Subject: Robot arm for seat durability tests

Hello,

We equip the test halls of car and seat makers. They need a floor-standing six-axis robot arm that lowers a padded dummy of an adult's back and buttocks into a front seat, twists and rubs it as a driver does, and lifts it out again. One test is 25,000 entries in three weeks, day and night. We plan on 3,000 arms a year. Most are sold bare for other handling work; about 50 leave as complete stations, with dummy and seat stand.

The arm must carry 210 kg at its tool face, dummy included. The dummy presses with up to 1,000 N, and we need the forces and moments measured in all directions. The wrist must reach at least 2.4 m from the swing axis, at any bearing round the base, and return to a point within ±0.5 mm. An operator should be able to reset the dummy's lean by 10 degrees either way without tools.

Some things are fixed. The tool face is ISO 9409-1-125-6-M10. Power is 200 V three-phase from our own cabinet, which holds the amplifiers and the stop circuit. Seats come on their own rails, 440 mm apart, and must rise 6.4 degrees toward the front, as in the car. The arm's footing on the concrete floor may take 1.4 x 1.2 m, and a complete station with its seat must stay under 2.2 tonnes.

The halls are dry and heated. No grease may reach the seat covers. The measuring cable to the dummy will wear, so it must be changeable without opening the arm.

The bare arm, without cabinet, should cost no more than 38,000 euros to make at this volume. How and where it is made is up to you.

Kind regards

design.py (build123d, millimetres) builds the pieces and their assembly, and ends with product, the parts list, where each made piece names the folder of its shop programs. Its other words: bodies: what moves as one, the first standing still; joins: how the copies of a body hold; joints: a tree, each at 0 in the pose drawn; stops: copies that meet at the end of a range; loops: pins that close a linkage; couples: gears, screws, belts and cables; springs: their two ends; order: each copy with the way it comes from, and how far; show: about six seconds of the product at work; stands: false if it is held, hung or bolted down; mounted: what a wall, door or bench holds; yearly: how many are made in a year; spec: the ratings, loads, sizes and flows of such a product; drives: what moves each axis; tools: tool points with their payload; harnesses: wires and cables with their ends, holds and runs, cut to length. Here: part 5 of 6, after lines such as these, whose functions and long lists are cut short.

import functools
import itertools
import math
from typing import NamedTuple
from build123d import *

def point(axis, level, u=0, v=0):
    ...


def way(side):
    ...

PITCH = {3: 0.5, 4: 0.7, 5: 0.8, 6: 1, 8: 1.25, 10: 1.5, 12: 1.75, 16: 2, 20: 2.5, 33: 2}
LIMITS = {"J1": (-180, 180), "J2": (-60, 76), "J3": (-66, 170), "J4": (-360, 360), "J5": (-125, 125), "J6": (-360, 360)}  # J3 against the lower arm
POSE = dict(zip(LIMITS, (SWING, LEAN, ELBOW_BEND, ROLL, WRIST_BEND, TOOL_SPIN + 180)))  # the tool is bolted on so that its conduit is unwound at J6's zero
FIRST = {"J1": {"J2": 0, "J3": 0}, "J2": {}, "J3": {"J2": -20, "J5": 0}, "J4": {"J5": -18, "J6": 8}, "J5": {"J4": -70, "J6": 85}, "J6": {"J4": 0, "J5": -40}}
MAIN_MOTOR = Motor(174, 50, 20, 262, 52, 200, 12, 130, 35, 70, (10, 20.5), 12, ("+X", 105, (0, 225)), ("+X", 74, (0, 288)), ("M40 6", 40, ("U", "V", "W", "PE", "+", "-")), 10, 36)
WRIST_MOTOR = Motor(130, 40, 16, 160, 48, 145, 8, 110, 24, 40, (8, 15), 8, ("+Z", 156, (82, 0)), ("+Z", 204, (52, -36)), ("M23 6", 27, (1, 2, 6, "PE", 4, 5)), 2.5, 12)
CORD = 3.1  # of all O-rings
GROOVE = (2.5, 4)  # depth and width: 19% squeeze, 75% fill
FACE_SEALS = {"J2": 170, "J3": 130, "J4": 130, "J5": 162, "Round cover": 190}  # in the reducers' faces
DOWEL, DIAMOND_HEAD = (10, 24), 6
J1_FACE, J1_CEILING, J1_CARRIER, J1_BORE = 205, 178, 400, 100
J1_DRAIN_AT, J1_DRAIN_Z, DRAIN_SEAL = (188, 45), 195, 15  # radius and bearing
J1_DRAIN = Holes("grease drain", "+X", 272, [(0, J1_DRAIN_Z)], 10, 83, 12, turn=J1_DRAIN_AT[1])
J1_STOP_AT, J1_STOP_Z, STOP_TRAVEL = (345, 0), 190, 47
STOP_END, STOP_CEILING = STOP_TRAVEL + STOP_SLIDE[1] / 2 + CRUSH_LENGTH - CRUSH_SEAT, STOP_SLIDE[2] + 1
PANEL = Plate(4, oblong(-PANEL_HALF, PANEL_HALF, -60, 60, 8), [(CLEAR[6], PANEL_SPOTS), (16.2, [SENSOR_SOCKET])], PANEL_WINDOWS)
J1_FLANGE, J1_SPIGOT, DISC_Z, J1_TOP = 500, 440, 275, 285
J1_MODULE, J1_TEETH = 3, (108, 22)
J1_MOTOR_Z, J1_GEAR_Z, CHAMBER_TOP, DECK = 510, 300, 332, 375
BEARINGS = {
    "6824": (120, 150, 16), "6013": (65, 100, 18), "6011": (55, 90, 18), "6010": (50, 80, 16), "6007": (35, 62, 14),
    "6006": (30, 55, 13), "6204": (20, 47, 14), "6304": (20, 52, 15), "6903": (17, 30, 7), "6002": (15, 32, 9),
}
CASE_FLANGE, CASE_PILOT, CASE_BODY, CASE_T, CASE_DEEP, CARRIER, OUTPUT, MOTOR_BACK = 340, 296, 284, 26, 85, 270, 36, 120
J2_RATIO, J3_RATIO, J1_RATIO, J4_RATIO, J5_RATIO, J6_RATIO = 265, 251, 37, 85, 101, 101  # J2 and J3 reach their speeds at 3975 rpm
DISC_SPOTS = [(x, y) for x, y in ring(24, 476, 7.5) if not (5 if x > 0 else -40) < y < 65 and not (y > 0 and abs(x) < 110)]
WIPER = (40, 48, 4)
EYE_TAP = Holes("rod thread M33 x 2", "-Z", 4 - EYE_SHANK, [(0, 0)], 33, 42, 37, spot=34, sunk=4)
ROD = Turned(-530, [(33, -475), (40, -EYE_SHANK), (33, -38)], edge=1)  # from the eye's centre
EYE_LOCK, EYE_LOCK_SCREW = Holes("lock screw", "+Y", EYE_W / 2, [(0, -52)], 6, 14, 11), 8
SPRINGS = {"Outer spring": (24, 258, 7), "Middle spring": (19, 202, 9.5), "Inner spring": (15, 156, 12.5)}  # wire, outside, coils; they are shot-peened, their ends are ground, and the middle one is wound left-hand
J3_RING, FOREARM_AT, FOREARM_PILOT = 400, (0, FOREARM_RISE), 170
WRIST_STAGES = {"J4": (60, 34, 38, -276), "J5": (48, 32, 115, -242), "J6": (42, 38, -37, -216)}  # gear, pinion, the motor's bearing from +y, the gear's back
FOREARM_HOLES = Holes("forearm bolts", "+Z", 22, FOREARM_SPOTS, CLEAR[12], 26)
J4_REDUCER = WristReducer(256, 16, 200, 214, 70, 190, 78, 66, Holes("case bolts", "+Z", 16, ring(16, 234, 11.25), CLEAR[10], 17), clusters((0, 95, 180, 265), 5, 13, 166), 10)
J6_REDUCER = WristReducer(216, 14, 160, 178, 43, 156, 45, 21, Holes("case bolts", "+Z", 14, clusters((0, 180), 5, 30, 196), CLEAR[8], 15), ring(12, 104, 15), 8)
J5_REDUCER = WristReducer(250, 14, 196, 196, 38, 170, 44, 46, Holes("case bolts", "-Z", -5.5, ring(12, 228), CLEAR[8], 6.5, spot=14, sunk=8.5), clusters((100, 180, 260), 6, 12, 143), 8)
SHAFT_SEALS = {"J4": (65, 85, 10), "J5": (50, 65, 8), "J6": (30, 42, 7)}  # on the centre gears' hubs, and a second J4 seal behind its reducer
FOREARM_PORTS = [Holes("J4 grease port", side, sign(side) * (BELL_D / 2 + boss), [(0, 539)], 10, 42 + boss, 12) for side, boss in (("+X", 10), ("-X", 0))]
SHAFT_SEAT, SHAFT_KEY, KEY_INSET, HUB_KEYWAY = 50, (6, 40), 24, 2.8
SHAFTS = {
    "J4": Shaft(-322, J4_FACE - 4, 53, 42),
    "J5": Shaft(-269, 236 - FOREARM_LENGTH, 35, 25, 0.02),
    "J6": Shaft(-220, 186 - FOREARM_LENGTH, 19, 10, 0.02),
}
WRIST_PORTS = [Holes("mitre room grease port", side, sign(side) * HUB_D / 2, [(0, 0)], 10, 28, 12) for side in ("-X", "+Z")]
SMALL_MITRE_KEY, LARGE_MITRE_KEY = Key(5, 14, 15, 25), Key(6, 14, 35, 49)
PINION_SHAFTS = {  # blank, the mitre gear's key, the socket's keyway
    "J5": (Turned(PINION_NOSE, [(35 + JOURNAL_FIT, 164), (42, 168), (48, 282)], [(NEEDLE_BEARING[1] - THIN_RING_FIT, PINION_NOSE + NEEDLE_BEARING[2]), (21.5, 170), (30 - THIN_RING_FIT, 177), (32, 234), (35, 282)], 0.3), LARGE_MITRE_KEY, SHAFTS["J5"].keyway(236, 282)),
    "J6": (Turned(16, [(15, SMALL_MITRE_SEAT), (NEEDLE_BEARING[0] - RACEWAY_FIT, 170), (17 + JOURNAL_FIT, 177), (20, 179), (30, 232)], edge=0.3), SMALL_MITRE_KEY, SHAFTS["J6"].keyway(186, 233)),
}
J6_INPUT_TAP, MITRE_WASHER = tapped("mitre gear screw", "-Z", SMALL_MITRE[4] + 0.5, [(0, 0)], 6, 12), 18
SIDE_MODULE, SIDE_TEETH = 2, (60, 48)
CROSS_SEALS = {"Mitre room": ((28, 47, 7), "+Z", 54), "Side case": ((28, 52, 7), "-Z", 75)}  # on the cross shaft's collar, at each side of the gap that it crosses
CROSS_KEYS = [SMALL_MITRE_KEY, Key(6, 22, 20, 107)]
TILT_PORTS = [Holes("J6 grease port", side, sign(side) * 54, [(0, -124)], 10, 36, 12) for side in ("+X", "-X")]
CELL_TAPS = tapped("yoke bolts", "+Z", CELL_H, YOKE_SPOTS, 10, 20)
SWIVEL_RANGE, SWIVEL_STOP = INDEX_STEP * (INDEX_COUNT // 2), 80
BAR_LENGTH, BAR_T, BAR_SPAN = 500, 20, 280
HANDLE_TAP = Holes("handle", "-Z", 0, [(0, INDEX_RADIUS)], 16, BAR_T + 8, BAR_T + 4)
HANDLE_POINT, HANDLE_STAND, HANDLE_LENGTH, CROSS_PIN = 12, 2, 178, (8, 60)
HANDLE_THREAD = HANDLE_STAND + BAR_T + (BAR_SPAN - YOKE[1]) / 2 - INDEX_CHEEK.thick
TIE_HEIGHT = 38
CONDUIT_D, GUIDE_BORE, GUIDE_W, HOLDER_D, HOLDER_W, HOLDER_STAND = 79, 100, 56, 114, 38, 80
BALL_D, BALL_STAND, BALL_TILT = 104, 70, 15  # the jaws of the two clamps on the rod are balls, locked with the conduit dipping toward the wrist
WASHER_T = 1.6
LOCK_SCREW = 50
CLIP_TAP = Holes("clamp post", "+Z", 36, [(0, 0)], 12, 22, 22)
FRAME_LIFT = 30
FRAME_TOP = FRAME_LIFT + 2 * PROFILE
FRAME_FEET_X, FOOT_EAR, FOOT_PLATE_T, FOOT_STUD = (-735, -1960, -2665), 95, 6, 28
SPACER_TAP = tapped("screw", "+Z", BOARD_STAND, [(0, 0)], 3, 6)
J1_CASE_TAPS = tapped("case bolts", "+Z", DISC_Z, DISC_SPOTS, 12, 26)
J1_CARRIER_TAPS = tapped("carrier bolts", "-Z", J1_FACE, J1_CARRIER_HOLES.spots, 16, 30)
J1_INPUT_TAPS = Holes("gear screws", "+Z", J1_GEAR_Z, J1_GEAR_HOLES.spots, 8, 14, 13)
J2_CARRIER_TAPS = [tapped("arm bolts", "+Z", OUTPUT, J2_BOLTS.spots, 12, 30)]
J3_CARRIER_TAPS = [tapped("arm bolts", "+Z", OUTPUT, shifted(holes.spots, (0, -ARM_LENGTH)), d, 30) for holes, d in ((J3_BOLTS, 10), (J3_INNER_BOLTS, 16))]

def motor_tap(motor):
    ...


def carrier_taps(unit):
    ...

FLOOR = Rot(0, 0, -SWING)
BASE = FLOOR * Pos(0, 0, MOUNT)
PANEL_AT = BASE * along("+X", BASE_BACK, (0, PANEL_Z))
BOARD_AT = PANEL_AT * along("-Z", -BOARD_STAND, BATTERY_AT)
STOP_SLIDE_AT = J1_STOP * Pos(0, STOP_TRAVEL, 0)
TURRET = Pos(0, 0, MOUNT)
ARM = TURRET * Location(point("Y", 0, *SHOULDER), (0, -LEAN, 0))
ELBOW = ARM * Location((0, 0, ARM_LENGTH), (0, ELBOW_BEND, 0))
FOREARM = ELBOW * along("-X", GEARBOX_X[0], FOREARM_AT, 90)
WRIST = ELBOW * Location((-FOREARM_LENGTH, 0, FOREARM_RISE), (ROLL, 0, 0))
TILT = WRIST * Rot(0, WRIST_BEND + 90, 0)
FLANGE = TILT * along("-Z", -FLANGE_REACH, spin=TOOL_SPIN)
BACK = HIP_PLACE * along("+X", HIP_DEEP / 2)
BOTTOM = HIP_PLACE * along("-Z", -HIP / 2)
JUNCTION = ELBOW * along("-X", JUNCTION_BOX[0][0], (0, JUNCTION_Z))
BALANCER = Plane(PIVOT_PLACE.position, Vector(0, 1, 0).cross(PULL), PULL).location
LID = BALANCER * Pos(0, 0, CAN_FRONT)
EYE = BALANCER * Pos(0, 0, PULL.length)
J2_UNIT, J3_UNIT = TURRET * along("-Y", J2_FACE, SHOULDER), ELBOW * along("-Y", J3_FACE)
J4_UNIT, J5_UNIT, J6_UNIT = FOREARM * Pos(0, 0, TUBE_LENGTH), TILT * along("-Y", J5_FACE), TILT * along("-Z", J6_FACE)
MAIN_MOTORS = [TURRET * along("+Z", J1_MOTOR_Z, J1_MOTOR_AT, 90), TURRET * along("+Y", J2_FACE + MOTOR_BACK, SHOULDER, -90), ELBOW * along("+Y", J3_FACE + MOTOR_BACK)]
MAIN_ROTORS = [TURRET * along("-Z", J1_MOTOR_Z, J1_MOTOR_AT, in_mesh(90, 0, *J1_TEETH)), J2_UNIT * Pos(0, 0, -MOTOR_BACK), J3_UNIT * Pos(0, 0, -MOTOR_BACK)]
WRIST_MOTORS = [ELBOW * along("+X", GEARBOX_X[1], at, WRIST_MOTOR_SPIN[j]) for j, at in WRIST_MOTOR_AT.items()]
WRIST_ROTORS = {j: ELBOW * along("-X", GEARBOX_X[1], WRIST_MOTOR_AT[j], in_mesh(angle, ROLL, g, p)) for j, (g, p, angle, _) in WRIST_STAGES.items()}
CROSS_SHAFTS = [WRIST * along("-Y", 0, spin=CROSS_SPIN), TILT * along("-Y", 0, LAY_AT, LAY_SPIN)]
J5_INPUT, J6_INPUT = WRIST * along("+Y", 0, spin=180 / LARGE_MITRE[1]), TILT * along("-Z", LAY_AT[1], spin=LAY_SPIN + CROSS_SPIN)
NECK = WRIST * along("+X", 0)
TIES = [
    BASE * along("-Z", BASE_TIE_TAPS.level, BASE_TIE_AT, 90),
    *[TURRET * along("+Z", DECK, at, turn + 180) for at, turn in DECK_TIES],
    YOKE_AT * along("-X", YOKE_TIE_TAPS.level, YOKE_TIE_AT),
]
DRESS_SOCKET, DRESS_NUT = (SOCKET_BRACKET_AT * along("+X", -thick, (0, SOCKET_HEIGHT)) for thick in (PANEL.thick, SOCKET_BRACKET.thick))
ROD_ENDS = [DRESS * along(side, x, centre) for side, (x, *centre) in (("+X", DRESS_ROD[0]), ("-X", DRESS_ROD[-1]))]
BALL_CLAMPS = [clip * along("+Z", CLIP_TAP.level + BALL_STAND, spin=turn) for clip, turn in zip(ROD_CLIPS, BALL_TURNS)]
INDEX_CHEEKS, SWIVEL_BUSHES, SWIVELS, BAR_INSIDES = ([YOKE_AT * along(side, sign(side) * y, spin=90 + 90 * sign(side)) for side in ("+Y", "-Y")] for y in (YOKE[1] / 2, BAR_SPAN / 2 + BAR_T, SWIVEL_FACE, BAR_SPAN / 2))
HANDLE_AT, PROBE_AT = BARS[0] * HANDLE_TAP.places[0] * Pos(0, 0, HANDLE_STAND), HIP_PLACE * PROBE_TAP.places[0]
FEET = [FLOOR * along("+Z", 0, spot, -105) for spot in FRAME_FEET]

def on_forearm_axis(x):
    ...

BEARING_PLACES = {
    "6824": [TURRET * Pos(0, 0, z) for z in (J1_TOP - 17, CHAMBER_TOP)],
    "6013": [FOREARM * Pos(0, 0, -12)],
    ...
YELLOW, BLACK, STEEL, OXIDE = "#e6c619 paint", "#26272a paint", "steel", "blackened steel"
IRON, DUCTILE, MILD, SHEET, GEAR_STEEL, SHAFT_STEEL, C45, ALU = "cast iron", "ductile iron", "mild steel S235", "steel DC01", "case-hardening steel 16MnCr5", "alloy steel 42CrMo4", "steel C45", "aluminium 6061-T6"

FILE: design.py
MADE = {
    (MILD, BLACK): ["Floor plate", "Foot pad", "Dress foot", "Dress post", "Rod sleeve", "Dress rod"],
    (MILD, OXIDE): ["Crush tube"],
    (SHAFT_STEEL, OXIDE): ["Stop slide"],
    (DUCTILE, BLACK): ["Stop block"],
    (IRON, BLACK): ["Base"],
    (IRON, YELLOW): ["Forearm"],
    (DUCTILE, YELLOW): ["Turret", "Lower arm", "Elbow housing", "Wrist body", "Tilting housing", "Balancer housing", "Balancer plate", "Rod eye"],
    (DUCTILE, OXIDE): ["Spring seat", "Cable tube"],
    (SHEET, BLACK): ["Connector panel"],
    (SHEET, YELLOW): ["Tie bracket", "Socket bracket", "Turret guard", "Motor guard", "Elbow guard", "Arm cover", "Cable clamp", "Balancer cover", "Junction plate"],
    (SHEET, OXIDE): ["Bearing retainer"],
    (SHEET, "zinc steel"): ["Ring plate"],
    (GEAR_STEEL, STEEL): ["J1 centre gear", "J1 pinion", "J4 centre gear", "J5 centre gear", "J6 centre gear", "J4 pinion", "J5 pinion", "J6 pinion", "Cross gear", "Lay gear", "J6 pinion shaft"],
    (SHAFT_STEEL, STEEL): ["J4 shaft", "J5 shaft", "J6 shaft", "J5 pinion shaft", "Cross shaft"],
    (SHAFT_STEEL, "chrome"): ["Balancer rod"],
    (C45, OXIDE): ["Bearing cartridge", "Trunnion pin", "Rod pin", "Tool flange"],
    ("phosphor bronze", "bronze"): ["Rod guide"],
    ("spring steel", OXIDE): list(SPRINGS),
    (ALU, YELLOW): ["Side cover"],
    ("aluminium A356", YELLOW): ["Round cover"],
    (ALU, "aluminium"): ["Tool adapter", "Yoke", "Hip block", "Back plate", "Seat plate"],
    (ALU, "#55524e paint"): ["Side bar", "Swivel disc"],
    (ALU, "#9db78f paint"): ["Seat wedge"],
    ("aluminium A356", "aluminium"): ["Back form", "Buttock form"],
    ("aluminium 6063-T6", "aluminium"): ["Frame rail", "Frame member", "Seat bearer"],
    ("foam", "#ecebe6 plastic"): ["Back pad", "Buttock pad"],
    ("rubber NBR", "black rubber"): ["Stop pad", "Side gasket"],
    ("acetal (POM)", "black plastic"): ["Trumpet"],
    ("FR4", "green plastic"): ["Battery board"],
    (ALU, BLACK): ["Index cheek", "Conduit arm"],
    ("free-cutting steel 11SMnPb30", OXIDE): ["Handle"],
}
SCREWS = {  # size, count; class 12.9, set with thread locker
    "Base bolt": ("M20x55", 8), "Panel screw": ("M6x12", 4), "Socket screw": ("M4x8", 16), "Board screw": ("M3x6", 4), "Stop block screw": ("M12x40", 8), "Earth screw": ("M6x12", 1),
    "Cable tube screw": ("M6x20", 4), "Tie bracket screw": ("M6x12", 2 * len(TIES) + 2), "J1 carrier bolt": ("M16x50", 12), "Centre gear screw": ("M8x25", 6),
    "J1 case bolt": ("M12x45", len(DISC_SPOTS)), "Guard screw": ("M6x12", 6), "Buffer bolt": ("M16x70", 2), "Main motor screw": ("M12x35", 12), "J1 draw bolt": ("M12x150", 1),
    "Input draw bolt": ("M12x80", 2), "Case bolt": ("M12x35", 32), "J2 carrier bolt": ("M12x75", 27), "J3 carrier bolt": ("M10x60", 18), "J3 inner bolt": ("M16x60", 6),
    "Arm cover screw": ("M6x12", 4), "Clamp screw": ("M6x12", 8), "Balancer bolt": ("M12x40", 8), "Guide screw": ("M6x16", 4), "Balancer cover screw": ("M6x12", 4),
    "Pin screw": ("M6x14", 18), "Junction screw": ("M6x12", 4), "Wrist motor screw": ("M8x25", 12), "J4 draw bolt": ("M8x75", 1), "J5 draw bolt": ("M8x40", 1),
    "J6 draw bolt": ("M8x25", 1), "Forearm bolt": ("M12x40", 12), "J4 case bolt": ("M10x30", 16), "J4 carrier bolt": ("M10x60", 20), "Cartridge screw": ("M6x20", 4),
    "J5 carrier bolt": ("M8x65", 18), "J5 case bolt": ("M8x25", 12), "Round cover screw": ("M8x35", 12), "Retainer screw": ("M4x10", 6), "Side cover screw": ("M6x20", 6), "J6 case bolt": ("M8x30", 10),
    "J6 carrier bolt": ("M8x30", 12), "Mitre screw": ("M6x12", 1), "Ring plate screw": ("M10x16", 2), "Form screw": ("M8x25", 12), "Seat rail screw": ("M8x20", 4),
    "Flange bolt": ("M10x30", 6), "Load cell screw": ("M8x30", 8), "Yoke bolt": ("M10x75", 4), "Cheek bolt": ("M12x35", 8), "Swivel bolt": ("M16x110", 2), "Hip bolt": ("M12x40", 8), "Plate screw": ("M10x90", 7),
    "Conduit arm screw": ("M10x30", 2), "Dress screw": ("M10x20", 4), "Trumpet screw": ("M6x25", 4), "Lock screw": (f"M8x{LOCK_SCREW}", 2), "Frame screw": ("M12x120", 12), "Seat screw": ("M10x30", 4),
}
REDUCERS = {  # name, and grams of case, carrier and input gear
    "J1": (f"hollow cycloidal reducer 4900 N m {J1_RATIO}:1 with main bearings and seal", 34000, 55000, 2000),
    "J2": (f"cycloidal reducer {J2_RATIO}:1, 6000 N m at 7.5 rpm and 4900 at 15, with main bearings and seal", 14000, 41000, 1000),
    "J3": (f"cycloidal reducer {J3_RATIO}:1, 6000 N m at 7.5 rpm and 4900 at 15, with main bearings and seal", 14000, 41000, 1000),
    "J4": (f"hollow cycloidal reducer 1400 N m {J4_RATIO}:1 with main bearings, input bearing and seal", 6000, 10200, 800),
    "J5": (f"cycloidal reducer 1400 N m {J5_RATIO}:1 with main bearings, input bearings and seal", 4500, 7000, 500),
    "J6": (f"cycloidal reducer 800 N m {J6_RATIO}:1 with main bearings, input bearings and seal", 3300, 6000, 200),
}
MOTORS = {  # name, and grams of housing, rotor and encoder
    "Main": ("AC servo motor 200 V 5.5 kW, 30 N m at 36 A, 4000 rpm at most, with 24 V brake, and an absolute encoder that also reports the winding thermistor", 18000, 6500, 500),
    "Wrist": ("AC servo motor 200 V 2.7 kW, 12 N m at 12 A, 3200 rpm at most, with 24 V brake, and an absolute encoder that also reports the winding thermistor", 11500, 3000, 500),
}
O_RINGS = {"J1": J1_SPIGOT, "Main motor": MAIN_MOTOR.pilot, "Case": CASE_PILOT, "Tube": J1_BORE, "Drain": DRAIN_SEAL, "Forearm": FOREARM_PILOT, "Wrist motor": WRIST_MOTOR.pilot, "J4": J4_REDUCER.pilot, "J5": J5_REDUCER.pilot, "J6": J6_REDUCER.pilot}
O_RINGS |= {f"{axis} face": seat for axis, seat in FACE_SEALS.items()}


def bought(name, finish, grams, material="steel", **more):
    return {"bought": name, "finish": finish, "material": material, "grams": grams, **more}


def stud(d, top, length):
    return [{"male": True, "d": d, "pitch": PITCH[d], "from": [0, 0, top], "to": [0, 0, top - length]}]


pieces = {name: {"folder": name.lower().replace(" ", "_"), "material": material, "finish": finish} for (material, finish), names in MADE.items() for name in names}
pieces |= {name: {"bought": f"ISO4762 {size}", "finish": OXIDE} for name, (size, _) in SCREWS.items()}
pieces |= {f"{axis} reducer {part}": bought(name, OXIDE, grams) for axis, (name, *masses) in REDUCERS.items() for part, grams in zip(("case", "carrier", "input"), masses)}
pieces |= {f"{size} {part}": bought(name, finish, grams) for size, (name, *masses) in MOTORS.items() for part, finish, grams in zip(("motor", "rotor", "encoder"), (BLACK, STEEL, "#d81f2a plastic"), masses)}
pieces |= {f"Bearing {size} {side}": {"bought": f"BEARING {size}" if bore <= 25 else f"ball bearing {size} {bore}x{outside}x{width}", "finish": STEEL, "material": "steel"} for size, (bore, outside, width) in BEARINGS.items() for side in ("inner", "outer")}
BEARING_PLAY = {"6013": "C3", "6010": "C3", "6006": "C4", "6007": "C3", "6903": "C3"}  # these sit on a hub that its shaft swells, or have both rings tight
pieces |= {f"Bearing {size} {side}": {"bought": "ball bearing {} {} {}x{}x{}".format(size, play, *BEARINGS[size]), "finish": STEEL, "material": "steel"} for size, play in BEARING_PLAY.items() for side in ("inner", "outer")}
pieces |= {f"Bearing 6011 {side}": {"bought": "sealed ball bearing 6011-2RS 55x90x18", "finish": STEEL, "material": "steel"} for side in ("inner", "outer")}  # it stands above the grease, and has its own for life
pieces |= {f"{name} O-ring": {"bought": f"ORING {seat - 2 * GROOVE[0]:g}x{CORD}", "material": "rubber NBR"} for name, seat in O_RINGS.items()}
KEYS = {"Key 5": SMALL_MITRE_KEY, "Key 6": LARGE_MITRE_KEY, "Gear key": CROSS_KEYS[1], "Shaft key": SHAFT_KEY}
pieces |= {name: bought(f"parallel key DIN 6885 A {width}x{width}x{length}", STEEL, round(0.0075 * width**2 * length)) for name, (width, length, *_) in KEYS.items()}
pieces |= {f"{axis} shaft seal": bought("radial shaft seal {}x{}x{}".format(*size), "black rubber", grams, "rubber NBR") for (axis, size), grams in zip(SHAFT_SEALS.items(), (35, 18, 8))}
pieces |= {f"{room} seal": bought("radial shaft seal {}x{}x{}".format(*size), "black rubber", 12, "rubber NBR") for room, (size, *_) in CROSS_SEALS.items()}
pieces |= {
    "Floor anchor": bought("chemical anchor M24 with nut and filling washer", "zinc steel", 300),
    "Main power socket": bought("heavy-duty bulkhead socket, 9 crimp contacts 690 V 40 A and leading PE", "grey paint", 220, "aluminium"),
    "Wrist power socket": bought("heavy-duty bulkhead socket, 24 crimp contacts 400 V 16 A and leading PE", "grey paint", 220, "aluminium"),
    "Encoder socket": bought("heavy-duty bulkhead socket, 51 crimp contacts 160 V 10 A", "grey paint", 220, "aluminium"),

    "Battery box": bought("battery box with 4 D cells, 6 V", "black plastic", 700, "ABS"),
    "Board spacer": bought("hexagon spacer M3x10 male-female", "brass", 2, "brass", threads=stud(3, 0, PANEL.thick) + SPACER_TAP.threads),
    "Edge bush": bought("ribbed edge bush for a bore of 85", "black plastic", 18, "PA6"),
    "Grommet": bought("rubber grommet 36 x 9", "black rubber", 12, "rubber NBR"),
    "Trumpet washer": {"bought": "ISO7089 M6"},
    "Mitre washer": bought(f"large washer ISO 7093 6.4x{MITRE_WASHER}x{WASHER_T}", STEEL, 2.8),
    "Round cover washer": {"bought": "ISO7089 M8"},
    "Earth lock washer": bought("serrated lock washer DIN 6798 A 6.4", "zinc steel", 0.35),
    "Stop buffer": bought("polyurethane stop buffer 50 x 62 on a steel sleeve", "black plastic", 400),
    "Oil seal": bought("radial shaft seal 95x120x12", "black rubber", 70, "rubber NBR"),
    "Rod nut": bought("hexagon lock nut M33x2", "zinc steel", 290, threads=[{"male": False, "d": 33, "pitch": 2, "from": [0, 0, 0], "to": [0, 0, 26]}]),
    "Rod wiper": bought("rod wiper {}x{}x{} in a steel case".format(*WIPER), "black rubber", 8, "rubber NBR"),
    "Eye lock screw": {"bought": f"ISO4026 M{EYE_LOCK.d}x{EYE_LOCK_SCREW}", "finish": OXIDE},
    "Pivot bush": bought("flanged bronze bush 40x48x24, self-lubricating", "bronze", 150, "bronze"),
    "Signal socket": bought("M12 panel socket 8 pins", "nickel", 25, "brass", threads=[{"male": True, "d": 16, "pitch": 1.5, "from": [0, 0, 2], "to": [0, 0, -9]}]),
    "Socket nut": bought("lock nut M16x1.5", "nickel", 3, "brass", threads=[{"male": False, "d": 16, "pitch": 1.5, "from": [0, 0, 0], "to": [0, 0, -3]}]),
    "Circlip": bought("circlip DIN 471 20x1.2", OXIDE, 1.3, "spring steel"),
    "Large mitre gear": bought("hardened mitre gear module 3, 22 teeth", STEEL, 330),
    "Small mitre gear": bought("hardened mitre gear module 2.5, 16 teeth", STEEL, 90),
    "Large shim": bought("shim ring DIN 988 35x45x0.5", STEEL, 2.5),
    "Small shim": bought("shim ring DIN 988 15x22x0.5", STEEL, 0.8),
    "Needle bearing": bought("drawn cup needle roller bearing HK1712 17x23x12", STEEL, 12),
    "Thrust bearing": bought("needle thrust bearing AXK1730 with washers LS1730 and AS1730", STEEL, 19),
    "Dowel": {"bought": "ISO2338 {}x{}".format(*DOWEL)},
    "Diamond pin": bought(f"hardened diamond locating pin {DOWEL[0]} s6/g6, head {DIAMOND_HEAD} high", STEEL, 9),
    "Drain bolt": {"bought": "ISO4017 M12x16", "finish": "zinc steel"},  # drains, nipples and plugs are set with thread sealant
    "Grease nipple": bought("grease nipple M10", "zinc steel", 10, threads=stud(10, 0, 8)),
    "Grease plug": bought("screw plug M10 with hexagon socket", OXIDE, 7, threads=stud(10, 0, 7)),
    "Taper plug": bought("taper screw plug M10 with hexagon socket", OXIDE, 4, threads=stud(10, -1, 8)),
    "Load cell": bought("six-axis force and torque sensor 7 kN 1400 N m, safe to 6800 N m, 24 V", "aluminium", 5600, "aluminium"),  # sliding over the bolster at 1000 N asks 590 N m
    "Temperature probe": bought("temperature transmitter 24 V with M10 stud and M12 socket", "stainless steel", 70, threads=stud(10, 0, 12)),
    "Cross pin": {"bought": "ISO2338 {}x{}".format(*CROSS_PIN), "finish": OXIDE},
    "Conduit holder": bought("conduit clamp NW70 on a post with M12 stud", "black plastic", 420, "PA6", threads=stud(12, -HOLDER_STAND, 18)),
    "Ball clamp": bought("conduit clamp NW70 with ball jaws, on a post with M12 stud", "black plastic", 430, "PA6", threads=stud(12, -BALL_STAND, 18)),
    "Conduit guide": bought("conduit slide ring NW70 on a post with M12 stud", "black plastic", 380, "PA6", threads=stud(12, -HOLDER_STAND, 18)),
    "Trumpet jaws": bought("split conduit jaws NW70 for a bore of 104", "black plastic", 130, "PA6"),
    "Rod cap": bought("ribbed tube plug 30", "black plastic", 5, "HDPE"),
    "Rod clip": bought("tube clamp 30 with M12 thread", "black plastic", 90, "PA6", threads=CLIP_TAP.threads),
    "Frame foot": bought("machine foot with M12 stud and anchor plate", "#3a3a3c paint", 1000, threads=stud(12, FRAME_LIFT + FOOT_STUD, FOOT_STUD)),
    "Frame anchor": bought("chemical anchor M12 with nut and filling washer", "zinc steel", 37),
    "Car seat": bought("car front seat on its rails", "#1b1b1f fabric", 24000, prop=True),
}
TAPPED = {
    "J1 reducer case": [J1_CASE_TAPS], "J1 reducer carrier": [J1_CARRIER_TAPS], "J1 reducer input": [J1_INPUT_TAPS], "J2 reducer carrier": J2_CARRIER_TAPS, "J3 reducer carrier": J3_CARRIER_TAPS,
    "J4 reducer carrier": [carrier_taps(J4_REDUCER)], "J6 reducer carrier": [carrier_taps(J6_REDUCER)], "J6 reducer input": [J6_INPUT_TAP],
    "Main rotor": [motor_tap(MAIN_MOTOR)], "Wrist rotor": [motor_tap(WRIST_MOTOR)], "Load cell": [CELL_TAPS], "Rod eye": [EYE_TAP], "Side bar": [HANDLE_TAP._replace(tap=BAR_T)],
}
for name, patterns in TAPPED.items():
    pieces[name]["threads"] = [thread for holes in patterns for thread in holes.threads]
pieces["Swivel bolt"]["finish"] = "zinc steel"
pieces["Handle"]["threads"] = stud(HANDLE_TAP.d, 0, HANDLE_THREAD)
ROD_THREADS = (34.5, 36)  # at the eye, at the nut
pieces["Balancer rod"]["threads"] = stud(33, ROD.end, ROD_THREADS[0]) + stud(33, ROD.start + ROD_THREADS[1], ROD_THREADS[1])


def one(*names):
    return [f"{name}-1" for name in names]


def some(name, first, last=0):
    return [f"{name}-{k}" for k in range(first, (last or first) + 1)]


def every(*names):
    return [copy for name in names for copy in some(name, 1, SCREWS[name][1])]


def inner(size, first, last=0):
    return some(f"Bearing {size} inner", first, last)


def outer(size, first, last=0):
    return some(f"Bearing {size} outer", first, last)


def bearing(size, k):
    return inner(size, k) + outer(size, k)


def mitre_set(size, k):
    """A mitre gear's shim, its key and the gear, in the order they go on."""
    return [f"{size} shim-{k}", f"Key {6 if size == 'Large' else 5}-{k}", f"{size} mitre gear-{k}"]


def motor_body(size, k):
    return [f"{size} {part}-{k}" for part in ("motor", "encoder", "motor O-ring")] + some(f"{size} motor screw", 4 * k - 3, 4 * k)


def tie_body(k):
    return [f"Tie bracket-{k}", *some("Tie bracket screw", 2 * k - 1, 2 * k)]


def at(place, *xyz):
    return [round(c, 3) for c in (place * Pos(*(xyz or (0, 0, 0)))).position]


def toward(place, side):
    return [round(c, 6) for c in (place * Pos(way(side) if isinstance(side, str) else Vector(side).normalized())).position - place.position]


bodies = {
    "base": one("Base", "Floor plate"),
    "stop slide": one("Stop slide") + some("Crush tube", 1, 2),
    "turret": one("Turret", "J1 reducer case", "J1 O-ring", "Oil seal", "Turret guard", "Motor guard", "J2 reducer case", "Case O-ring", "Conduit holder") + every("J1 case bolt", "Buffer bolt") + outer(6824, 2) + outer(6011, 1)
    + motor_body("Main", 1) + motor_body("Main", 2) + tie_body(2) + tie_body(3) + some("Guard screw", 1, 2) + some("Guard screw", 5, 6) + some("Stop buffer", 1, 2) + some("Case bolt", 1, 16)
    + some("Conduit holder", 2) + some("Trunnion pin", 1, 2) + some("Pin screw", 1, 12) + some("Drain bolt", 1) + some("Grease nipple", 1, 2)
    + ["Socket bracket-1", "Signal socket-3", "Socket nut-3"] + some("Tie bracket screw", 9, 10),
    "J1 gear": one("J1 centre gear", "J1 reducer input") + every("Centre gear screw") + inner(6824, 1, 2),
    "J1 rotor": one("Main rotor", "J1 pinion", "J1 draw bolt") + inner(6011, 1),
    "J2 rotor": ["Main rotor-2", "J2 reducer input-1", "Input draw bolt-1"],
    "lower arm": one("Lower arm", "J2 reducer carrier", "J3 reducer carrier", "Arm cover", "Rod pin") + every("J2 carrier bolt", "J3 carrier bolt", "J3 inner bolt", "Arm cover screw", "Clamp screw")
    + one("J2 face O-ring", "J3 face O-ring") + some("Cable clamp", 1, 2) + some("Pin screw", 13, 18) + some("Conduit guide", 1, 2) + some("Diamond pin", 1, 2),
    "balancer": one("Balancer housing", "Balancer plate", "Rod guide", "Rod wiper", "Balancer cover", *SPRINGS) + some("Grease nipple", 5) + every("Balancer bolt", "Guide screw", "Balancer cover screw") + some("Pivot bush", 1, 2),
    "balancer rod": one("Balancer rod", "Rod eye", "Spring seat", "Rod nut", "Eye lock screw") + some("Pivot bush", 3, 4),
    "forearm": one("Elbow housing", "Forearm", "Forearm O-ring", "Grommet", "J3 reducer case", "Junction plate", "Signal socket", "Socket nut", "Elbow guard", "J4 reducer case", "J4 O-ring", "Dress foot", "Dress post", "Trumpet", "Rod sleeve", "Dress rod")
    + every("Junction screw", "Forearm bolt", "J4 case bolt", "Dress screw", "Trumpet screw", "Lock screw") + motor_body("Main", 3) + [copy for k in (1, 2, 3) for copy in motor_body("Wrist", k)]
    + some("Case O-ring", 2) + some("Case bolt", 17, 32) + some("Guard screw", 3, 4) + some("Drain bolt", 2, 4) + some("Grease nipple", 3, 4) + some("Rod clip", 1, 2) + some("Rod cap", 1, 2) + some("Trumpet washer", 1, 4) + some("Ball clamp", 1, 2) + one("Trumpet jaws", "Ring plate")
    + every("Ring plate screw") + some("Taper plug", 1, 4) + some("J4 shaft seal", 1, 2) + outer(6013, 1) + outer(6002, 1),
    "J3 rotor": ["Main rotor-3", "J3 reducer input-1", "Input draw bolt-2"],
    **{f"{j} rotor": [f"Wrist rotor-{k}", *one(f"{j} pinion", f"{j} draw bolt")] for k, j in enumerate(WRIST_STAGES, 1)},
    "J4 shaft": one("J4 shaft", "J4 centre gear", "J4 reducer input", "J5 shaft seal") + some("Shaft key", 1, 2) + inner(6013, 1) + outer(6010, 1),
    "J5 shaft": one("J5 shaft", "J5 centre gear", "J6 shaft seal") + some("Shaft key", 3, 4) + inner(6010, 1) + outer(6006, 1),
    "J5 pinion shaft": one("J5 pinion shaft", "Needle bearing") + mitre_set("Large", 1) + inner(6007, 1, 2) + outer(6903, 1),
    "J6 shaft": one("J6 shaft", "J6 centre gear") + some("Shaft key", 5, 6) + inner(6006, 1) + inner(6002, 1),
    "J6 pinion shaft": one("J6 pinion shaft", "Thrust bearing") + mitre_set("Small", 1) + inner(6903, 1),
    "wrist": one("Wrist body", "J4 reducer carrier", "J5 reducer carrier", "J4 face O-ring", "J5 face O-ring", "Bearing cartridge", "Mitre room seal") + every("J4 carrier bolt", "J5 carrier bolt", "Cartridge screw") + some("Stop pad", 1, 2)
    + some("Diamond pin", 3) + some("Taper plug", 5, 6) + outer(6007, 1, 2) + outer(6204, 1),
    "J5 input": ["J5 reducer input-1", *mitre_set("Large", 2)],
    "hand": one("Tilting housing", "J5 reducer case", "J5 O-ring", "Round cover", "Round cover face O-ring", "Side gasket", "Side cover", "J6 reducer case", "J6 O-ring", "Side case seal") + every("J5 case bolt", "Round cover screw", "Retainer screw", "Side cover screw", "J6 case bolt")
    + some("Bearing retainer", 1, 2) + some("Grease plug", 1, 4) + some("Taper plug", 7, 8) + some("Round cover washer", 1, 12) + outer(6204, 2) + outer(6304, 1, 2),
    "cross shaft": ["Cross shaft-1", "Circlip-1", "Gear key-1", *mitre_set("Small", 2), *inner(6204, 1), *inner(6304, 1)],
    "cross gear": ["Cross gear-1"],
    "lay shaft": ["Cross shaft-2", "Circlip-2", "Lay gear-1", "Gear key-2", *mitre_set("Small", 3), *inner(6204, 2), *inner(6304, 2)],
    "J6 input": one("J6 reducer input", "Mitre washer", "Mitre screw") + mitre_set("Small", 4),
    "tool": one("Tool flange", "J6 reducer carrier", "Tool adapter", "Load cell", "Yoke") + some("Diamond pin", 5) + every("J6 carrier bolt", "Flange bolt", "Load cell screw", "Yoke bolt", "Cheek bolt", "Swivel bolt")
    + some("Index cheek", 1, 2) + some("Swivel disc", 1, 2) + tie_body(4),
    "dummy": one("Hip block", "Temperature probe", "Back plate", "Seat plate", "Back form", "Buttock form", "Back pad", "Buttock pad", "Conduit arm") + every("Form screw", "Hip bolt", "Plate screw", "Conduit arm screw")
    + some("Side bar", 1, 2) + some("Pivot bush", 5, 6) + some("Dowel", 1, 2) + some("Conduit holder", 3),
    "handle": one("Handle", "Cross pin"),
}


def hinge(name, on, place, side, moves=None):
    joint = {"name": name, "type": "hinge", "on": on, "moves": moves or name, "at": at(place), "axis": toward(place, side)}
    if name in LIMITS:
        joint["range"] = [end - POSE[name] for end in LIMITS[name]]
        held = {axis: 0 for axis in LIMITS if axis not in FIRST[name]}  # these don't move first, their servos only hold them
        joint["after"] = held | {axis: angle - POSE[axis] for axis, angle in FIRST[name].items()}
    return joint


HANDLE_FREE, HANDLE_OUT = (360 * (length + 1) / PITCH[HANDLE_TAP.d] for length in (HANDLE_POINT, HANDLE_THREAD))
joints = [
    hinge("J1", "base", TURRET * Pos(0, 0, DISC_Z), "+Z", "turret"),
    hinge("J2", "turret", J2_UNIT, "+Z", "lower arm"),
    hinge("J3", "lower arm", J3_UNIT, "-Z", "forearm"),
    hinge("J4", "forearm", J4_UNIT, "-Z", "wrist"),
    hinge("J5", "wrist", WRIST, "+Y", "hand"),
    hinge("J6", "hand", J6_UNIT, "-Z", "tool"),
    hinge("swivel", "tool", SWIVEL_BUSHES[0], "+Z", "dummy") | {"range": [-SWIVEL_RANGE, SWIVEL_RANGE], "after": {"handle": HANDLE_FREE}, "holds_by": one("Handle", "Index cheek")},
    hinge("handle", "dummy", HANDLE_AT, "+Z") | {"type": "screw", "pitch": PITCH[HANDLE_TAP.d], "range": [0, HANDLE_OUT], "comes_out": True},
    {"name": "stop slide", "type": "slide", "on": "base", "moves": "stop slide", "at": at(STOP_SLIDE_AT, 0, 0, STOP_CEILING), "axis": toward(BASE, "+Y"), "range": [-2 * STOP_TRAVEL, 0], "holds_by": "load"},  # the turret's dog pushes it along
    hinge("balancer", "turret", BALANCER, "+Y"),
    {"name": "balancer rod", "type": "slide", "on": "balancer", "moves": "balancer rod", "at": at(LID), "axis": toward(BALANCER, "+Z")},
    hinge("J1 gear", "turret", TURRET * Pos(0, 0, CHAMBER_TOP), "+Z"),
    hinge("J1 rotor", "turret", MAIN_ROTORS[0], "-Z"),
    hinge("J2 rotor", "turret", MAIN_ROTORS[1], "+Z"),
    hinge("J3 rotor", "forearm", MAIN_ROTORS[2], "+Z"),
    *[hinge(f"{j} rotor", "forearm", place, "-Z") for j, place in WRIST_ROTORS.items()],
    hinge("J4 shaft", "forearm", FOREARM, "-Z"),
    hinge("J5 shaft", "forearm", BEARING_PLACES["6010"][0], "-Z"),
    hinge("J6 shaft", "forearm", BEARING_PLACES["6002"][0], "-Z"),
    hinge("J5 pinion shaft", "wrist", BEARING_PLACES["6007"][0], "+Z"),
    hinge("J6 pinion shaft", "wrist", BEARING_PLACES["6903"][0], "+Z"),
    hinge("J5 input", "wrist", J5_UNIT, "-Z"),
    hinge("cross shaft", "wrist", BEARING_PLACES["6204"][0], "+Z"),
    hinge("cross gear", "hand", BEARING_PLACES["6304"][0], "+Z"),
    hinge("lay shaft", "hand", BEARING_PLACES["6304"][1], "+Z"),
    hinge("J6 input", "hand", J6_UNIT, "+Z"),
]


def reduced(follows, axis, ratio, output):
    return {"follows": follows, "drive": axis, "ratio": ratio, "between": one(f"{axis} reducer input", f"{axis} reducer {output}"), "unit": True}


def geared(follows, drive, between, teeth=(1, 1)):
    return {"follows": follows, "drive": drive, "ratio": -teeth[0] / teeth[1], "between": between}


couples = [
    reduced("J1 gear", "J1", -J1_RATIO, "carrier"),
    geared("J1 rotor", "J1 gear", one("J1 pinion", "J1 centre gear"), J1_TEETH),
    reduced("J2 rotor", "J2", J2_RATIO, "carrier"),
    reduced("J3 rotor", "J3", J3_RATIO, "carrier"),
    reduced("J4 shaft", "J4", J4_RATIO, "carrier"),
    reduced("J5 input", "J5", J5_RATIO, "case"),
    geared("J5 pinion shaft", "J5 input", some("Large mitre gear", 1, 2)),
    reduced("J6 input", "J6", J6_RATIO, "carrier"),
    geared("lay shaft", "J6 input", some("Small mitre gear", 3, 4)),
    geared("cross gear", "lay shaft", one("Cross gear", "Lay gear"), SIDE_TEETH[::-1]),
    geared("J6 pinion shaft", "cross shaft", some("Small mitre gear", 1, 2)),
    *[geared(f"{j} rotor", f"{j} shaft", one(f"{j} pinion", f"{j} centre gear"), stage[:2]) for j, stage in WRIST_STAGES.items()],
]


def keyed(between, place, key):
    return {"between": between, "at": at(place, key.d / 2, 0, key.z), "axis": toward(place, "+Z")}


# The keys pass the turning of J4 and J5 on to the motors behind them; the controller cancels this coupling.
loops = [
    {"between": ["balancer rod", "lower arm"], "at": at(EYE), "axis": [0, 1, 0]},
    keyed(["cross shaft", "cross gear"], CROSS_SHAFTS[0], CROSS_KEYS[1]),
    *[keyed([f"{j} shaft", f"{j} pinion shaft"], on_forearm_axis(SHAFTS[j].back), SHAFTS[j].keys[1]) for j in PINION_SHAFTS],
]
PRESSED = {
    "J1 reducer carrier-1": outer(6824, 1), "J1 reducer input-1": inner(6824, 1), "J1 centre gear-1": inner(6824, 2), "Turret-1": ["Oil seal-1"],
    "Balancer housing-1": some("Pivot bush", 1, 2), "Rod eye-1": some("Pivot bush", 3, 4), "J1 pinion-1": inner(6011, 1), "Forearm-1": some("J4 shaft seal", 1, 2),
    "J4 shaft-1": one("J4 centre gear", "J4 reducer input") + some("Shaft key", 1, 2), "J5 shaft-1": one("J5 centre gear") + some("Shaft key", 3, 4), "J6 shaft-1": one("J6 centre gear") + some("Shaft key", 5, 6),
    "J4 centre gear-1": ["J5 shaft seal-1", *inner(6013, 1)], "J5 centre gear-1": ["J6 shaft seal-1", *inner(6010, 1)], "J6 centre gear-1": inner(6006, 1) + inner(6002, 1), "Bearing cartridge-1": outer(6007, 1, 2),
    **{f"Cross shaft-{k}": [f"Gear key-{k}", *mitre_set("Small", k + 1)[1:], *inner(6204, k), *inner(6304, k)] for k in (1, 2)},
    "J5 pinion shaft-1": ["Needle bearing-1", *mitre_set("Large", 1)[1:], *inner(6007, 1, 2), *outer(6903, 1)], "J6 pinion shaft-1": mitre_set("Small", 1)[1:] + inner(6903, 1),
    "J5 reducer input-1": mitre_set("Large", 2)[1:], "J6 reducer input-1": ["Key 5-4"],
    "Tool flange-1": ["Diamond pin-5"], "Base-1": ["Diamond pin-4"], "Lower arm-1": some("Diamond pin", 1, 2), "Wrist body-1": some("Diamond pin", 3) + one("Mitre room seal"), "Tilting housing-1": one("Side case seal"), "Rod guide-1": one("Rod wiper"),
    "Dress rod-1": some("Rod cap", 1, 2), "Cable tube-1": some("Edge bush", 1, 2), "Stop slide-1": some("Crush tube", 1, 2),
    **{f"Side bar-{k}": [f"Pivot bush-{k + 4}", f"Dowel-{k}"] for k in (1, 2)}, "Handle-1": one("Cross pin"), "Trumpet-1": one("Trumpet jaws"),
}
joins = [[copy, host, "press"] for host, copies in PRESSED.items() for copy in copies]
joins += [[copy, "Floor plate-1", "weld"] for copy in some("Foot pad", 1, 4)] + [[copy, "Dress foot-1", "weld"] for copy in one("Dress post", "Rod sleeve")]  # MAG fillet welds
joins += [[copy, "Wrist body-1", "glue"] for copy in some("Stop pad", 1, 2)] + [[f"{part} pad-1", f"{part} form-1", "overmould"] for part in ("Back", "Buttock")]
joins += [[*outer(6010, 1), "J4 centre gear-1", "glue"], [*outer(6006, 1), "J5 centre gear-1", "glue"]]  # these rings slide in with retaining compound
joins += [[copy, "Floor plate-1", "glue"] for copy in some("Floor anchor", 1, 8)]  # they are glued into the concrete, and their nuts clamp the plate
joins += [[f"Frame anchor-{k}", f"Frame foot-{k}", "glue"] for k in range(1, len(FEET) + 1)]  # likewise
joins += [[f"Circlip-{k}", f"Cross shaft-{k}", "snap"] for k in (1, 2)] + [["Grommet-1", "Elbow housing-1", "snap"]]
joins += [[copy, "Dress rod-1", "clamp"] for copy in some("Rod clip", 1, 2)]


def put(copies, place=TURRET, side="+Z", travel=0):
    step = {"put": [copies] if isinstance(copies, str) else copies}
    return step | {"from": toward(place, side), "travel": travel} if travel else step


def put_sideways(name, place, holes, lift, out, aside=None):
    """Bolts that come in from the side (outward, or the ways aside), and then go down their holes."""
    ways = [[toward(place, holes.side), toward(place, point(holes.side, 0, *spot))] for spot in aside or holes.spots]
    return [put(copy) | {"path": [[lift * c for c in up], [out * c for c in aside]]} for copy, (up, aside) in zip(every(name), ways)]


def unit(name, steps, place, side, travel):
    """A group that is built on the bench, and then put in."""
    return [{"group": name, "steps": steps}, put(f"@{name}", place, side, travel)]


def fit_motor(size, k, place, gear, bolt, travel, first=()):
    bench = [put([f"{size} {part}-{k}" for part in ("motor", "rotor", "encoder")]), put(f"{size} motor O-ring-{k}", place, "-Z", 90), *first, put(gear, place, "-Z", 80), put(bolt, place, "-Z", 180)]
    return [*unit(f"{size.lower()} drive {k}", bench, place, "+Z", travel), put(some(f"{size} motor screw", 4 * k - 3, 4 * k), place, "+Z", 40)]


def fit_reducer(axis, parts, seals, place, side, travel, more=()):
    bench = [put(one(*[f"{axis} reducer {part}" for part in parts])), *[put(seal, place, end, 130) for seal, end in seals], *more]
    return unit(f"{axis} reducer", bench, place, side, travel)


def fit_tie(k):
    return [put(f"Tie bracket-{k}", TIES[k - 1], "+Z", 20), put(tie_body(k)[1:], TIES[k - 1], "+Z", 20)]


def fit_plugs(first, place, ports):
    return [put(f"Taper plug-{k}", place, port.side, 15) for k, port in enumerate(ports, first)]


def fit_key(key, place, end):
    """It comes along the shaft from that end, and drops into its keyway."""
    return put(key) | {"path": [[3.7 * c for c in toward(place, "+X")], [30 * c for c in toward(place, end)]]}


def fit_mitre(size, k, place):
    shim, key, gear = mitre_set(size, k)
    return [put(shim, place, "-Z", 30), fit_key(key, place, "-Z"), put(gear, place, "-Z", 40)]


def fit_drive_shaft(axis, k, on_gear, on_shaft=()):
    """The centre gear gets its seal, bearings and shaft under a bench press, and then slides in from the elbow's end."""
    keyed_shaft = [put(f"{axis} shaft-1"), put(some("Shaft key", 2 * k - 1, 2 * k), NECK, "+X", 20)]
    bench = [put(f"{axis} centre gear-1"), *[put(copies, NECK, side, 60) for copies, side in on_gear], *unit(f"{axis} keyed shaft", keyed_shaft, NECK, "-Z", 60), *[put(copy, NECK, "-Z", 60) for copy in on_shaft]]
    return unit(f"{axis} drive shaft", bench, NECK, "+Z", SHAFTS[axis].length + 80)


def fit_cross_shaft(k, gear, seals=()):
    place = CROSS_SHAFTS[k - 1]
    bench = [put(f"Cross shaft-{k}"), put(bearing(6204, k), place, "-Z", 50), *fit_mitre("Small", k + 1, place)]
    return [
        *unit(f"cross shaft {k}", bench, place, "+Z", 130), *[put(seal, place, "+Z", 80) for seal in seals], put(bearing(6304, k), place, "+Z", 50),
        put(f"Bearing retainer-{k}", place, "+Z", 40), put(some("Retainer screw", 3 * k - 2, 3 * k), place, "+Z", 50),
        fit_key(f"Gear key-{k}", place, "+Z"), put(gear, place, "+Z", 40), put(f"Circlip-{k}", place, "+Z", 10),
    ]


def fit_side_bar(k):
    place = SWIVELS[k - 1]
    bench = [put(f"Side bar-{k}"), put(f"Pivot bush-{k + 4}", place, "+Z", 30), put(f"Dowel-{k}", place, "-Z", 20)]
    return [*unit(f"side bar {k}", bench, place, "+Z", 100), put(some("Hip bolt", 9 - 4 * k, 12 - 4 * k), place, "+Z", 100)]


BOTH, ALL = ("case", "carrier"), ("case", "carrier", "input")
panel_steps = [
    put("Connector panel-1"), put([*one("Main power socket", "Wrist power socket", "Encoder socket", "Battery box"), "Signal socket-2"], PANEL_AT, "+Z", 40), put("Socket nut-2", PANEL_AT, "-Z", 30), put(every("Socket screw"), PANEL_AT, "+Z", 90),
    put(some("Board spacer", 1, 4), BOARD_AT, "+Z", 30), put("Battery board-1", BOARD_AT, "+Z", 30), put(every("Board screw"), BOARD_AT, "+Z", 30),
]
base_steps = [
    put("Base-1"), put(["Diamond pin-4", "Drain O-ring-1"], travel=30), put("Taper plug-9", BASE * J1_DRAIN.places[0], "+Z", 15),
    *fit_reducer("J1", BOTH, [("J1 O-ring-1", "+Z")], BASE, "+Z", 40, [put(bearing(6824, 1), travel=30), put("J1 reducer input-1", travel=60)]),
    put(every("J1 carrier bolt"), BASE, "-Z", 240), *unit("cable tube", [put("Cable tube-1"), put("Tube O-ring-1", travel=170), put("Edge bush-1", BASE, "-Z", 20)], BASE, "-Z", 400),
    put("Earth lock washer-1", BASE, "-Z", 200), put(every("Cable tube screw", "Earth screw"), BASE, "-Z", 200), *fit_tie(1),
    *unit("panel", panel_steps, PANEL_AT, "+Z", 50), put(every("Panel screw"), PANEL_AT, "+Z", 20),
]
balancer_steps = [
    put("Balancer housing-1"), put("Pivot bush-1", BALANCER, "-Y", 40), put("Pivot bush-2", BALANCER, "+Y", 40),
    *unit("rod", [put("Balancer rod-1"), put("Spring seat-1", EYE, "-Z", 70), put("Rod nut-1", EYE, "-Z", 90)], EYE, "+Z", 400),
    put(one(*SPRINGS), EYE, "+Z", 520), put("Balancer plate-1", EYE, "+Z", 200), put(every("Balancer bolt"), EYE, "+Z", 60),
    *unit("guide", [put("Rod guide-1"), put(["Rod wiper-1", "Grease nipple-5"], EYE, "+Z", 20)], EYE, "+Z", 300), put(every("Guide screw"), EYE, "+Z", 30),
    *unit("eye", [put("Rod eye-1"), put("Pivot bush-3", EYE, "-Y", 40), put("Pivot bush-4", EYE, "+Y", 40)], EYE, "+Z", 40), put("Eye lock screw-1", EYE, "+Y", 20),
    put("Balancer cover-1", EYE, "-Z", 20), put(every("Balancer cover screw"), EYE, "-Z", 20),
]
pinion_steps = [
    put("Bearing cartridge-1"), put(bearing(6007, 1), NECK, "-Z", 30), put(bearing(6007, 2), NECK, "+Z", 150), put("J5 pinion shaft-1", NECK, "+Z", 270), *fit_mitre("Large", 1, NECK),
    put("Needle bearing-1", NECK, "-Z", 40), put(bearing(6903, 1), NECK, "+Z", 140), put("J6 pinion shaft-1", NECK, "+Z", 290), put("Thrust bearing-1", NECK, "-Z", 30), *fit_mitre("Small", 1, NECK),
]
neck_steps = [
    put("Wrist body-1"), put("Diamond pin-3", WRIST, "+Y", 80), put("Stop pad-1", WRIST, "+Z", 80), put("Stop pad-2", WRIST, "-Z", 80), *fit_plugs(5, WRIST, WRIST_PORTS),
    *unit("pinions", pinion_steps, NECK, "+Z", 320), put(every("Cartridge screw"), NECK, "+Z", 50),
]
wrist_steps = [  # from the forearm outward, so that a straight driver reaches each ring of bolts
    put("Forearm-1"), put("J4 shaft seal-1", NECK, "+Z", 50), put("J4 shaft seal-2", NECK, "-Z", 50), *fit_plugs(3, FOREARM, FOREARM_PORTS),
    *fit_reducer("J4", BOTH, [("J4 O-ring-1", "-Z"), ("J4 face O-ring-1", "+Z")], J4_UNIT, "+Z", 30), put(every("J4 case bolt"), J4_UNIT, "+Z", 100),
    *unit("wrist neck", neck_steps, J4_UNIT, "+Z", 30), put(every("J4 carrier bolt"), J4_UNIT, "+Z", 420),
    *unit("plugged housing", [put("Tilting housing-1"), *fit_plugs(7, TILT, TILT_PORTS)], TILT, "-Z", 300),
    *fit_reducer("J5", ALL, [("J5 O-ring-1", "+Z"), ("J5 face O-ring-1", "+Z")], J5_UNIT, "-Z", 120, fit_mitre("Large", 2, J5_INPUT)),
    put(every("J5 carrier bolt", "J5 case bolt"), TILT, "+Y", 100), put("Round cover face O-ring-1", TILT, "+Y", 20), put("Round cover-1", TILT, "+Y", 20),
    put(some("Round cover washer", 1, 12), TILT, "+Y", 30), put([*every("Round cover screw"), "Grease plug-4"], TILT, "+Y", 50),
    *fit_cross_shaft(1, "Cross gear-1", one("Mitre room seal", "Side case seal")), *fit_cross_shaft(2, "Lay gear-1"),
    put("Side gasket-1", TILT, "-Y", 20), put("Side cover-1", TILT, "-Y", 20), put(every("Side cover screw") + some("Grease plug", 1, 3), TILT, "-Y", 30),
    *fit_reducer("J6", ALL, [("J6 O-ring-1", "-Z")], J6_UNIT, "+Z", 80, [*fit_mitre("Small", 4, J6_INPUT), put("Mitre washer-1", J6_INPUT, "-Z", 10), put("Mitre screw-1", J6_INPUT, "-Z", 20)]),
    put(every("J6 case bolt"), FLANGE, "+Z", 70), put("Tool flange-1", FLANGE, "+Z", 20), put([*every("J6 carrier bolt"), "Diamond pin-5"], FLANGE, "+Z", 50),
    put("Forearm O-ring-1", NECK, "+Z", 30),
    *fit_drive_shaft("J4", 1, [("J5 shaft seal-1", "+Z"), (bearing(6013, 1), "-Z")], ["J4 reducer input-1"]),
    *fit_drive_shaft("J5", 2, [("J6 shaft seal-1", "+Z"), (bearing(6010, 1), "-Z")]),
    *fit_drive_shaft("J6", 3, [(bearing(6002, 1), "+Z"), (bearing(6006, 1), "-Z")]),
]
elbow_steps = [
    put("Elbow housing-1"), put(["Grommet-1", *some("Taper plug", 1, 2)], ELBOW, "-Y", 60), put("Ring plate-1", ELBOW, "-Y", 20), put(every("Ring plate screw"), ELBOW, "-Y", 30),
    *fit_reducer("J3", BOTH, [("Case O-ring-2", "-Z"), ("J3 face O-ring-1", "+Z")], J3_UNIT, "+Z", 160), put(some("Case bolt", 17, 32), J3_UNIT, "+Z", 90),
]
pelvis_steps = [put("Buttock form-1"), put("Buttock pad-1", BOTTOM, "+Z", 280), put("Seat plate-1", BOTTOM, "-Z", 70), put(some("Form screw", 7, 12), BOTTOM, "-Z", 70)]
dummy_steps = [
    put("Hip block-1"), put("Back plate-1", BACK, "+Z", 20), put(some("Plate screw", 1, 4), BACK, "-Z", 100), put("Temperature probe-1", PROBE_AT, "+Z", 20),
    *unit("torso", [put("Back form-1"), put("Back pad-1", BACK, "+Z", 250)], BACK, "+Z", 20), put(some("Form screw", 1, 6), BACK, "-Z", 40), *fit_side_bar(1),
]
dress_steps = [
    put("Dress foot-1"), put(one("Dress post", "Rod sleeve"), ELBOW, "+Z", 20), *unit("trumpet", [put("Trumpet-1"), put("Trumpet jaws-1", ELBOW, "-Y", 40)], ELBOW, "-Y", 40),
    put(some("Trumpet washer", 1, 4), ELBOW, "-Y", 20), put(every("Trumpet screw"), ELBOW, "-Y", 50),
    put("Dress rod-1", ELBOW, "-X", 620), put(every("Lock screw"), ELBOW, "+Z", 20), put(some("Rod clip", 1, 2)) | {"along": "Dress rod-1"},  # the clips are two halves, screwed together round the rod
    *[put(f"Ball clamp-{k}", place, "+Z", 30) for k, place in enumerate(BALL_CLAMPS, 1)], *[put(f"Rod cap-{k}", place, "+Z", 20) for k, place in enumerate(ROD_ENDS, 1)],
]
frame_steps = [
    put("Frame rail-1"), put(some("Frame member", 1, 3), FLOOR, "-X", 20), put("Frame rail-2", FLOOR, "-X", 20), put(some("Frame screw", 1, 3), FLOOR, "+X", 130), put(some("Frame screw", 4, 6), FLOOR, "-X", 130),
    put(some("Seat bearer", 1, 2), travel=20), put(some("Frame screw", 7, 12), travel=130), put(some("Frame foot", 1, len(FEET)), FLOOR, "-Z", 40),
    put(some("Seat wedge", 1, 2), travel=20), put(every("Seat screw"), travel=40), put("Car seat-1", travel=60), put(some("Seat rail screw", 1, 2), FLOOR, "-Y", 80), put(some("Seat rail screw", 3, 4), FLOOR, "+Y", 80),
]
order = [
    put("Floor plate-1"), put(some("Foot pad", 1, 4), travel=20), put(some("Floor anchor", 1, 8), travel=40),
    *unit("base", base_steps, BASE, "+Z", 40), put(every("Base bolt"), travel=70),
    *unit("stop slide", [put("Stop slide-1"), put("Crush tube-1", BASE, "+Y", 20), put("Crush tube-2", BASE, "-Y", 20)], BASE, "+Z", 20), put("Stop block-1", travel=130), put(every("Stop block screw"), travel=90),
    put("J1 centre gear-1", travel=90), put(every("Centre gear screw"), travel=40), put(bearing(6824, 2), travel=60), put("Edge bush-2", travel=20),
    *unit("turret", [put("Turret-1"), put("Oil seal-1", TURRET, "-Z", 100)], TURRET, "+Z", 120),
    *[put([copy for copy, (_, y) in zip(every("J1 case bolt"), DISC_SPOTS) if side * y > 0]) | {"path": [[0, 0, 130], aside]} for side, aside in ((1, [0, 400, 0]), (-1, [-900, -100, 0]))],
    put("Motor guard-1", TURRET, "+Y", 20), put(some("Guard screw", 5, 6), TURRET, "+Y", 20),
    *fit_motor("Main", 1, MAIN_MOTORS[0], "@J1 pinion", "J1 draw bolt-1", 230, [{"group": "J1 pinion", "steps": [put("J1 pinion-1"), put(bearing(6011, 1), travel=110)]}]),
    *fit_tie(2), *fit_tie(3), put("Grease nipple-1", travel=20),
    *unit("dress socket", [put("Socket bracket-1"), put("Signal socket-3", DRESS_SOCKET, "+Z", 30), put("Socket nut-3", DRESS_SOCKET, "-Z", 50)], TURRET, "+X", 120), put(some("Tie bracket screw", 9, 10), travel=80),
    *fit_reducer("J2", BOTH, [("Case O-ring-1", "-Z"), ("J2 face O-ring-1", "+Z")], J2_UNIT, "+Z", 110), put(some("Case bolt", 1, 16), J2_UNIT, "+Z", 70),
    put(some("Stop buffer", 1, 2), TURRET, "-Y", 60), put(some("Buffer bolt", 1, 2), TURRET, "-Y", 100),
    *unit("pinned arm", [put("Lower arm-1"), put(some("Diamond pin", 1, 2), ARM, "+Y", 30)], ARM, "-Y", 60), put(every("J2 carrier bolt"), ARM, "-Y", 230),
    *fit_motor("Main", 2, MAIN_MOTORS[1], "J2 reducer input-1", "Input draw bolt-1", 160), put(["Drain bolt-1", "Grease nipple-2"], TURRET, "+Y", 20),

    *unit("balancer", balancer_steps, BALANCER, "-Z", 600),  # it is closed in a press, and pinned on with the lower arm upright, while two jack screws hold the springs
    put(one("Trunnion pin", "Rod pin"), ARM, "-Y", 200), put("Trunnion pin-2", ARM, "+Y", 80),
    put(some("Pin screw", 1, 6) + some("Pin screw", 13, 18), ARM, "-Y", 30), put(some("Pin screw", 7, 12), ARM, "+Y", 30),
    *unit("elbow", elbow_steps, ELBOW, "+Y", 60), put(every("J3 carrier bolt", "J3 inner bolt"), ARM, "-Y", 110),
    *fit_motor("Main", 3, MAIN_MOTORS[2], "J3 reducer input-1", "Input draw bolt-2", 160), put([*some("Drain bolt", 2, 4), "Grease nipple-3"], ELBOW, "+Y", 20), put("Grease nipple-4", ELBOW, "+Z", 20),
    *unit("forearm and wrist", wrist_steps, ELBOW, "-X", 180), *put_sideways("Forearm bolt", FOREARM, FOREARM_HOLES, 50, 60),
    *[step for k, j in enumerate(WRIST_STAGES, 1) for step in fit_motor("Wrist", k, WRIST_MOTORS[k - 1], f"{j} pinion-1", f"{j} draw bolt-1", 120)],
    put("Elbow guard-1", ELBOW, "+Z", 20), put(some("Guard screw", 3, 4), ELBOW, "+Z", 20), put("Turret guard-1", TURRET, "-Y", 70), put(some("Guard screw", 1, 2), TURRET, "-Y", 20),
    put("Tool adapter-1", FLANGE, "+Z", 30), put(every("Flange bolt"), FLANGE, "+Z", 50), put("Load cell-1", FLANGE, "+Z", 20), put(every("Load cell screw"), FLANGE, "+Z", 80),
    put("Yoke-1", FLANGE, "+Z", 20), put(every("Yoke bolt"), FLANGE, "+Z", 70), *fit_tie(4),
    *[step for k, place in enumerate(INDEX_CHEEKS, 1) for step in (put(f"Index cheek-{k}", place, "+Z", 20), put(some("Cheek bolt", 4 * k - 3, 4 * k), place, "+Z", 60))],
    *unit("dummy", dummy_steps, FLANGE, "+Y", 20), *fit_side_bar(2),
    *[step for k, place in enumerate(SWIVELS, 1) for step in (put(f"Swivel disc-{k}", place, "+Z", 60), put(f"Swivel bolt-{k}", place, "+Z", 130))],
    *unit("handle", [put("Handle-1"), put("Cross pin-1", HANDLE_AT, "+Y", 50)], HANDLE_AT, "+Z", 50),
    put("Conduit arm-1", FLANGE, "+Y", 20), put(every("Conduit arm screw"), FLANGE, "+Y", 40), put("Conduit holder-3", FLANGE, "+Y", 25),
    *unit("pelvis", pelvis_steps, BOTTOM, "+Z", 160), put(some("Plate screw", 5, 7), BOTTOM, "-Z", 100),
    *unit("dress pack", dress_steps, ELBOW, "+Z", 40), put(every("Dress screw"), ELBOW, "+Z", 25), put(some("Conduit holder", 1, 2), ARM, "-Y", 30),
    *unit("junction", [put("Junction plate-1"), put("Signal socket-1", JUNCTION, "+Z", 30), put("Socket nut-1", JUNCTION, "-Z", 30)], JUNCTION, "+Z", 30), put(every("Junction screw"), JUNCTION, "+Z", 20),
    put(some("Cable clamp", 1, 2), ARM, "-Y", 20), put(every("Clamp screw"), ARM, "-Y", 40), put(some("Conduit guide", 1, 2), ARM, "-Y", 30), put("Arm cover-1", ARM, "-Y", 40), put(every("Arm cover screw"), ARM, "-Y", 20),
    *unit("seat frame", frame_steps, FLOOR, "-X", 20), put(some("Frame anchor", 1, len(FEET)), travel=FRAME_TOP + 20),
]


# ---------------------------------------------------------------- wiring
def plug_end(copy, place, mouth, by, bend=None, **more):
    side, level, centre = mouth
    return {"on": copy, "by": by, "at": at(place, *point(side, level, *centre)), "out": toward(place, side), **({"exit": toward(place, bend)} if bend else {}), **more}


def tie_hold(k, bundle):
    return {"tie": f"Tie bracket-{k}", "at": at(TIES[k - 1], bundle / 2, 0, TIE_HEIGHT), "along": toward(TIES[k - 1], "+Y")}


def clip(copy, place, side="+X"):
    return {"by": copy, "at": at(place), "along": toward(place, side)}


def led(place, *points):
    return [at(place, *p) for p in points]


def cable(kind, source, end, cores):
    return {"kind": kind, "from": source, "to": end, "cores": [[net, str(a), str(b), colour, amps] for net, a, b, colour, amps in cores]}


def singles(size, source, end, cores):
    return [[net, f"{source}.{a}", f"{end}.{b}", f"{size} {colour}", amps] for net, a, b, colour, amps in cores]


def motor_wires(k):
    motor, source = (MAIN_MOTOR, "power") if k <= 3 else (WRIST_MOTOR, "wrist")
    (*pins, earth, plus, minus), size = motor.plug[2], f"{motor.wire} {POWER_WIRE}"
    phases = [(f"J{k} {phase}", n, pin, colour, motor.amps) for n, (phase, pin, colour) in enumerate(zip("UVW", pins, ("brown", "black", "grey")), 3 * ((k - 1) % 3) + 1)]
    brake = [("Brake +", 8 + 2 * k, plus, "red", 1.2), ("Brake -", 9 + 2 * k, minus, "white", 1.2)]
    return singles(size, source, f"m{k}", phases) + singles(size, "bond", f"m{k}", [("PE", 1, earth, "green-yellow", 0)]) + singles(f"0.75 {POWER_WIRE}", "wrist", f"m{k}", brake)
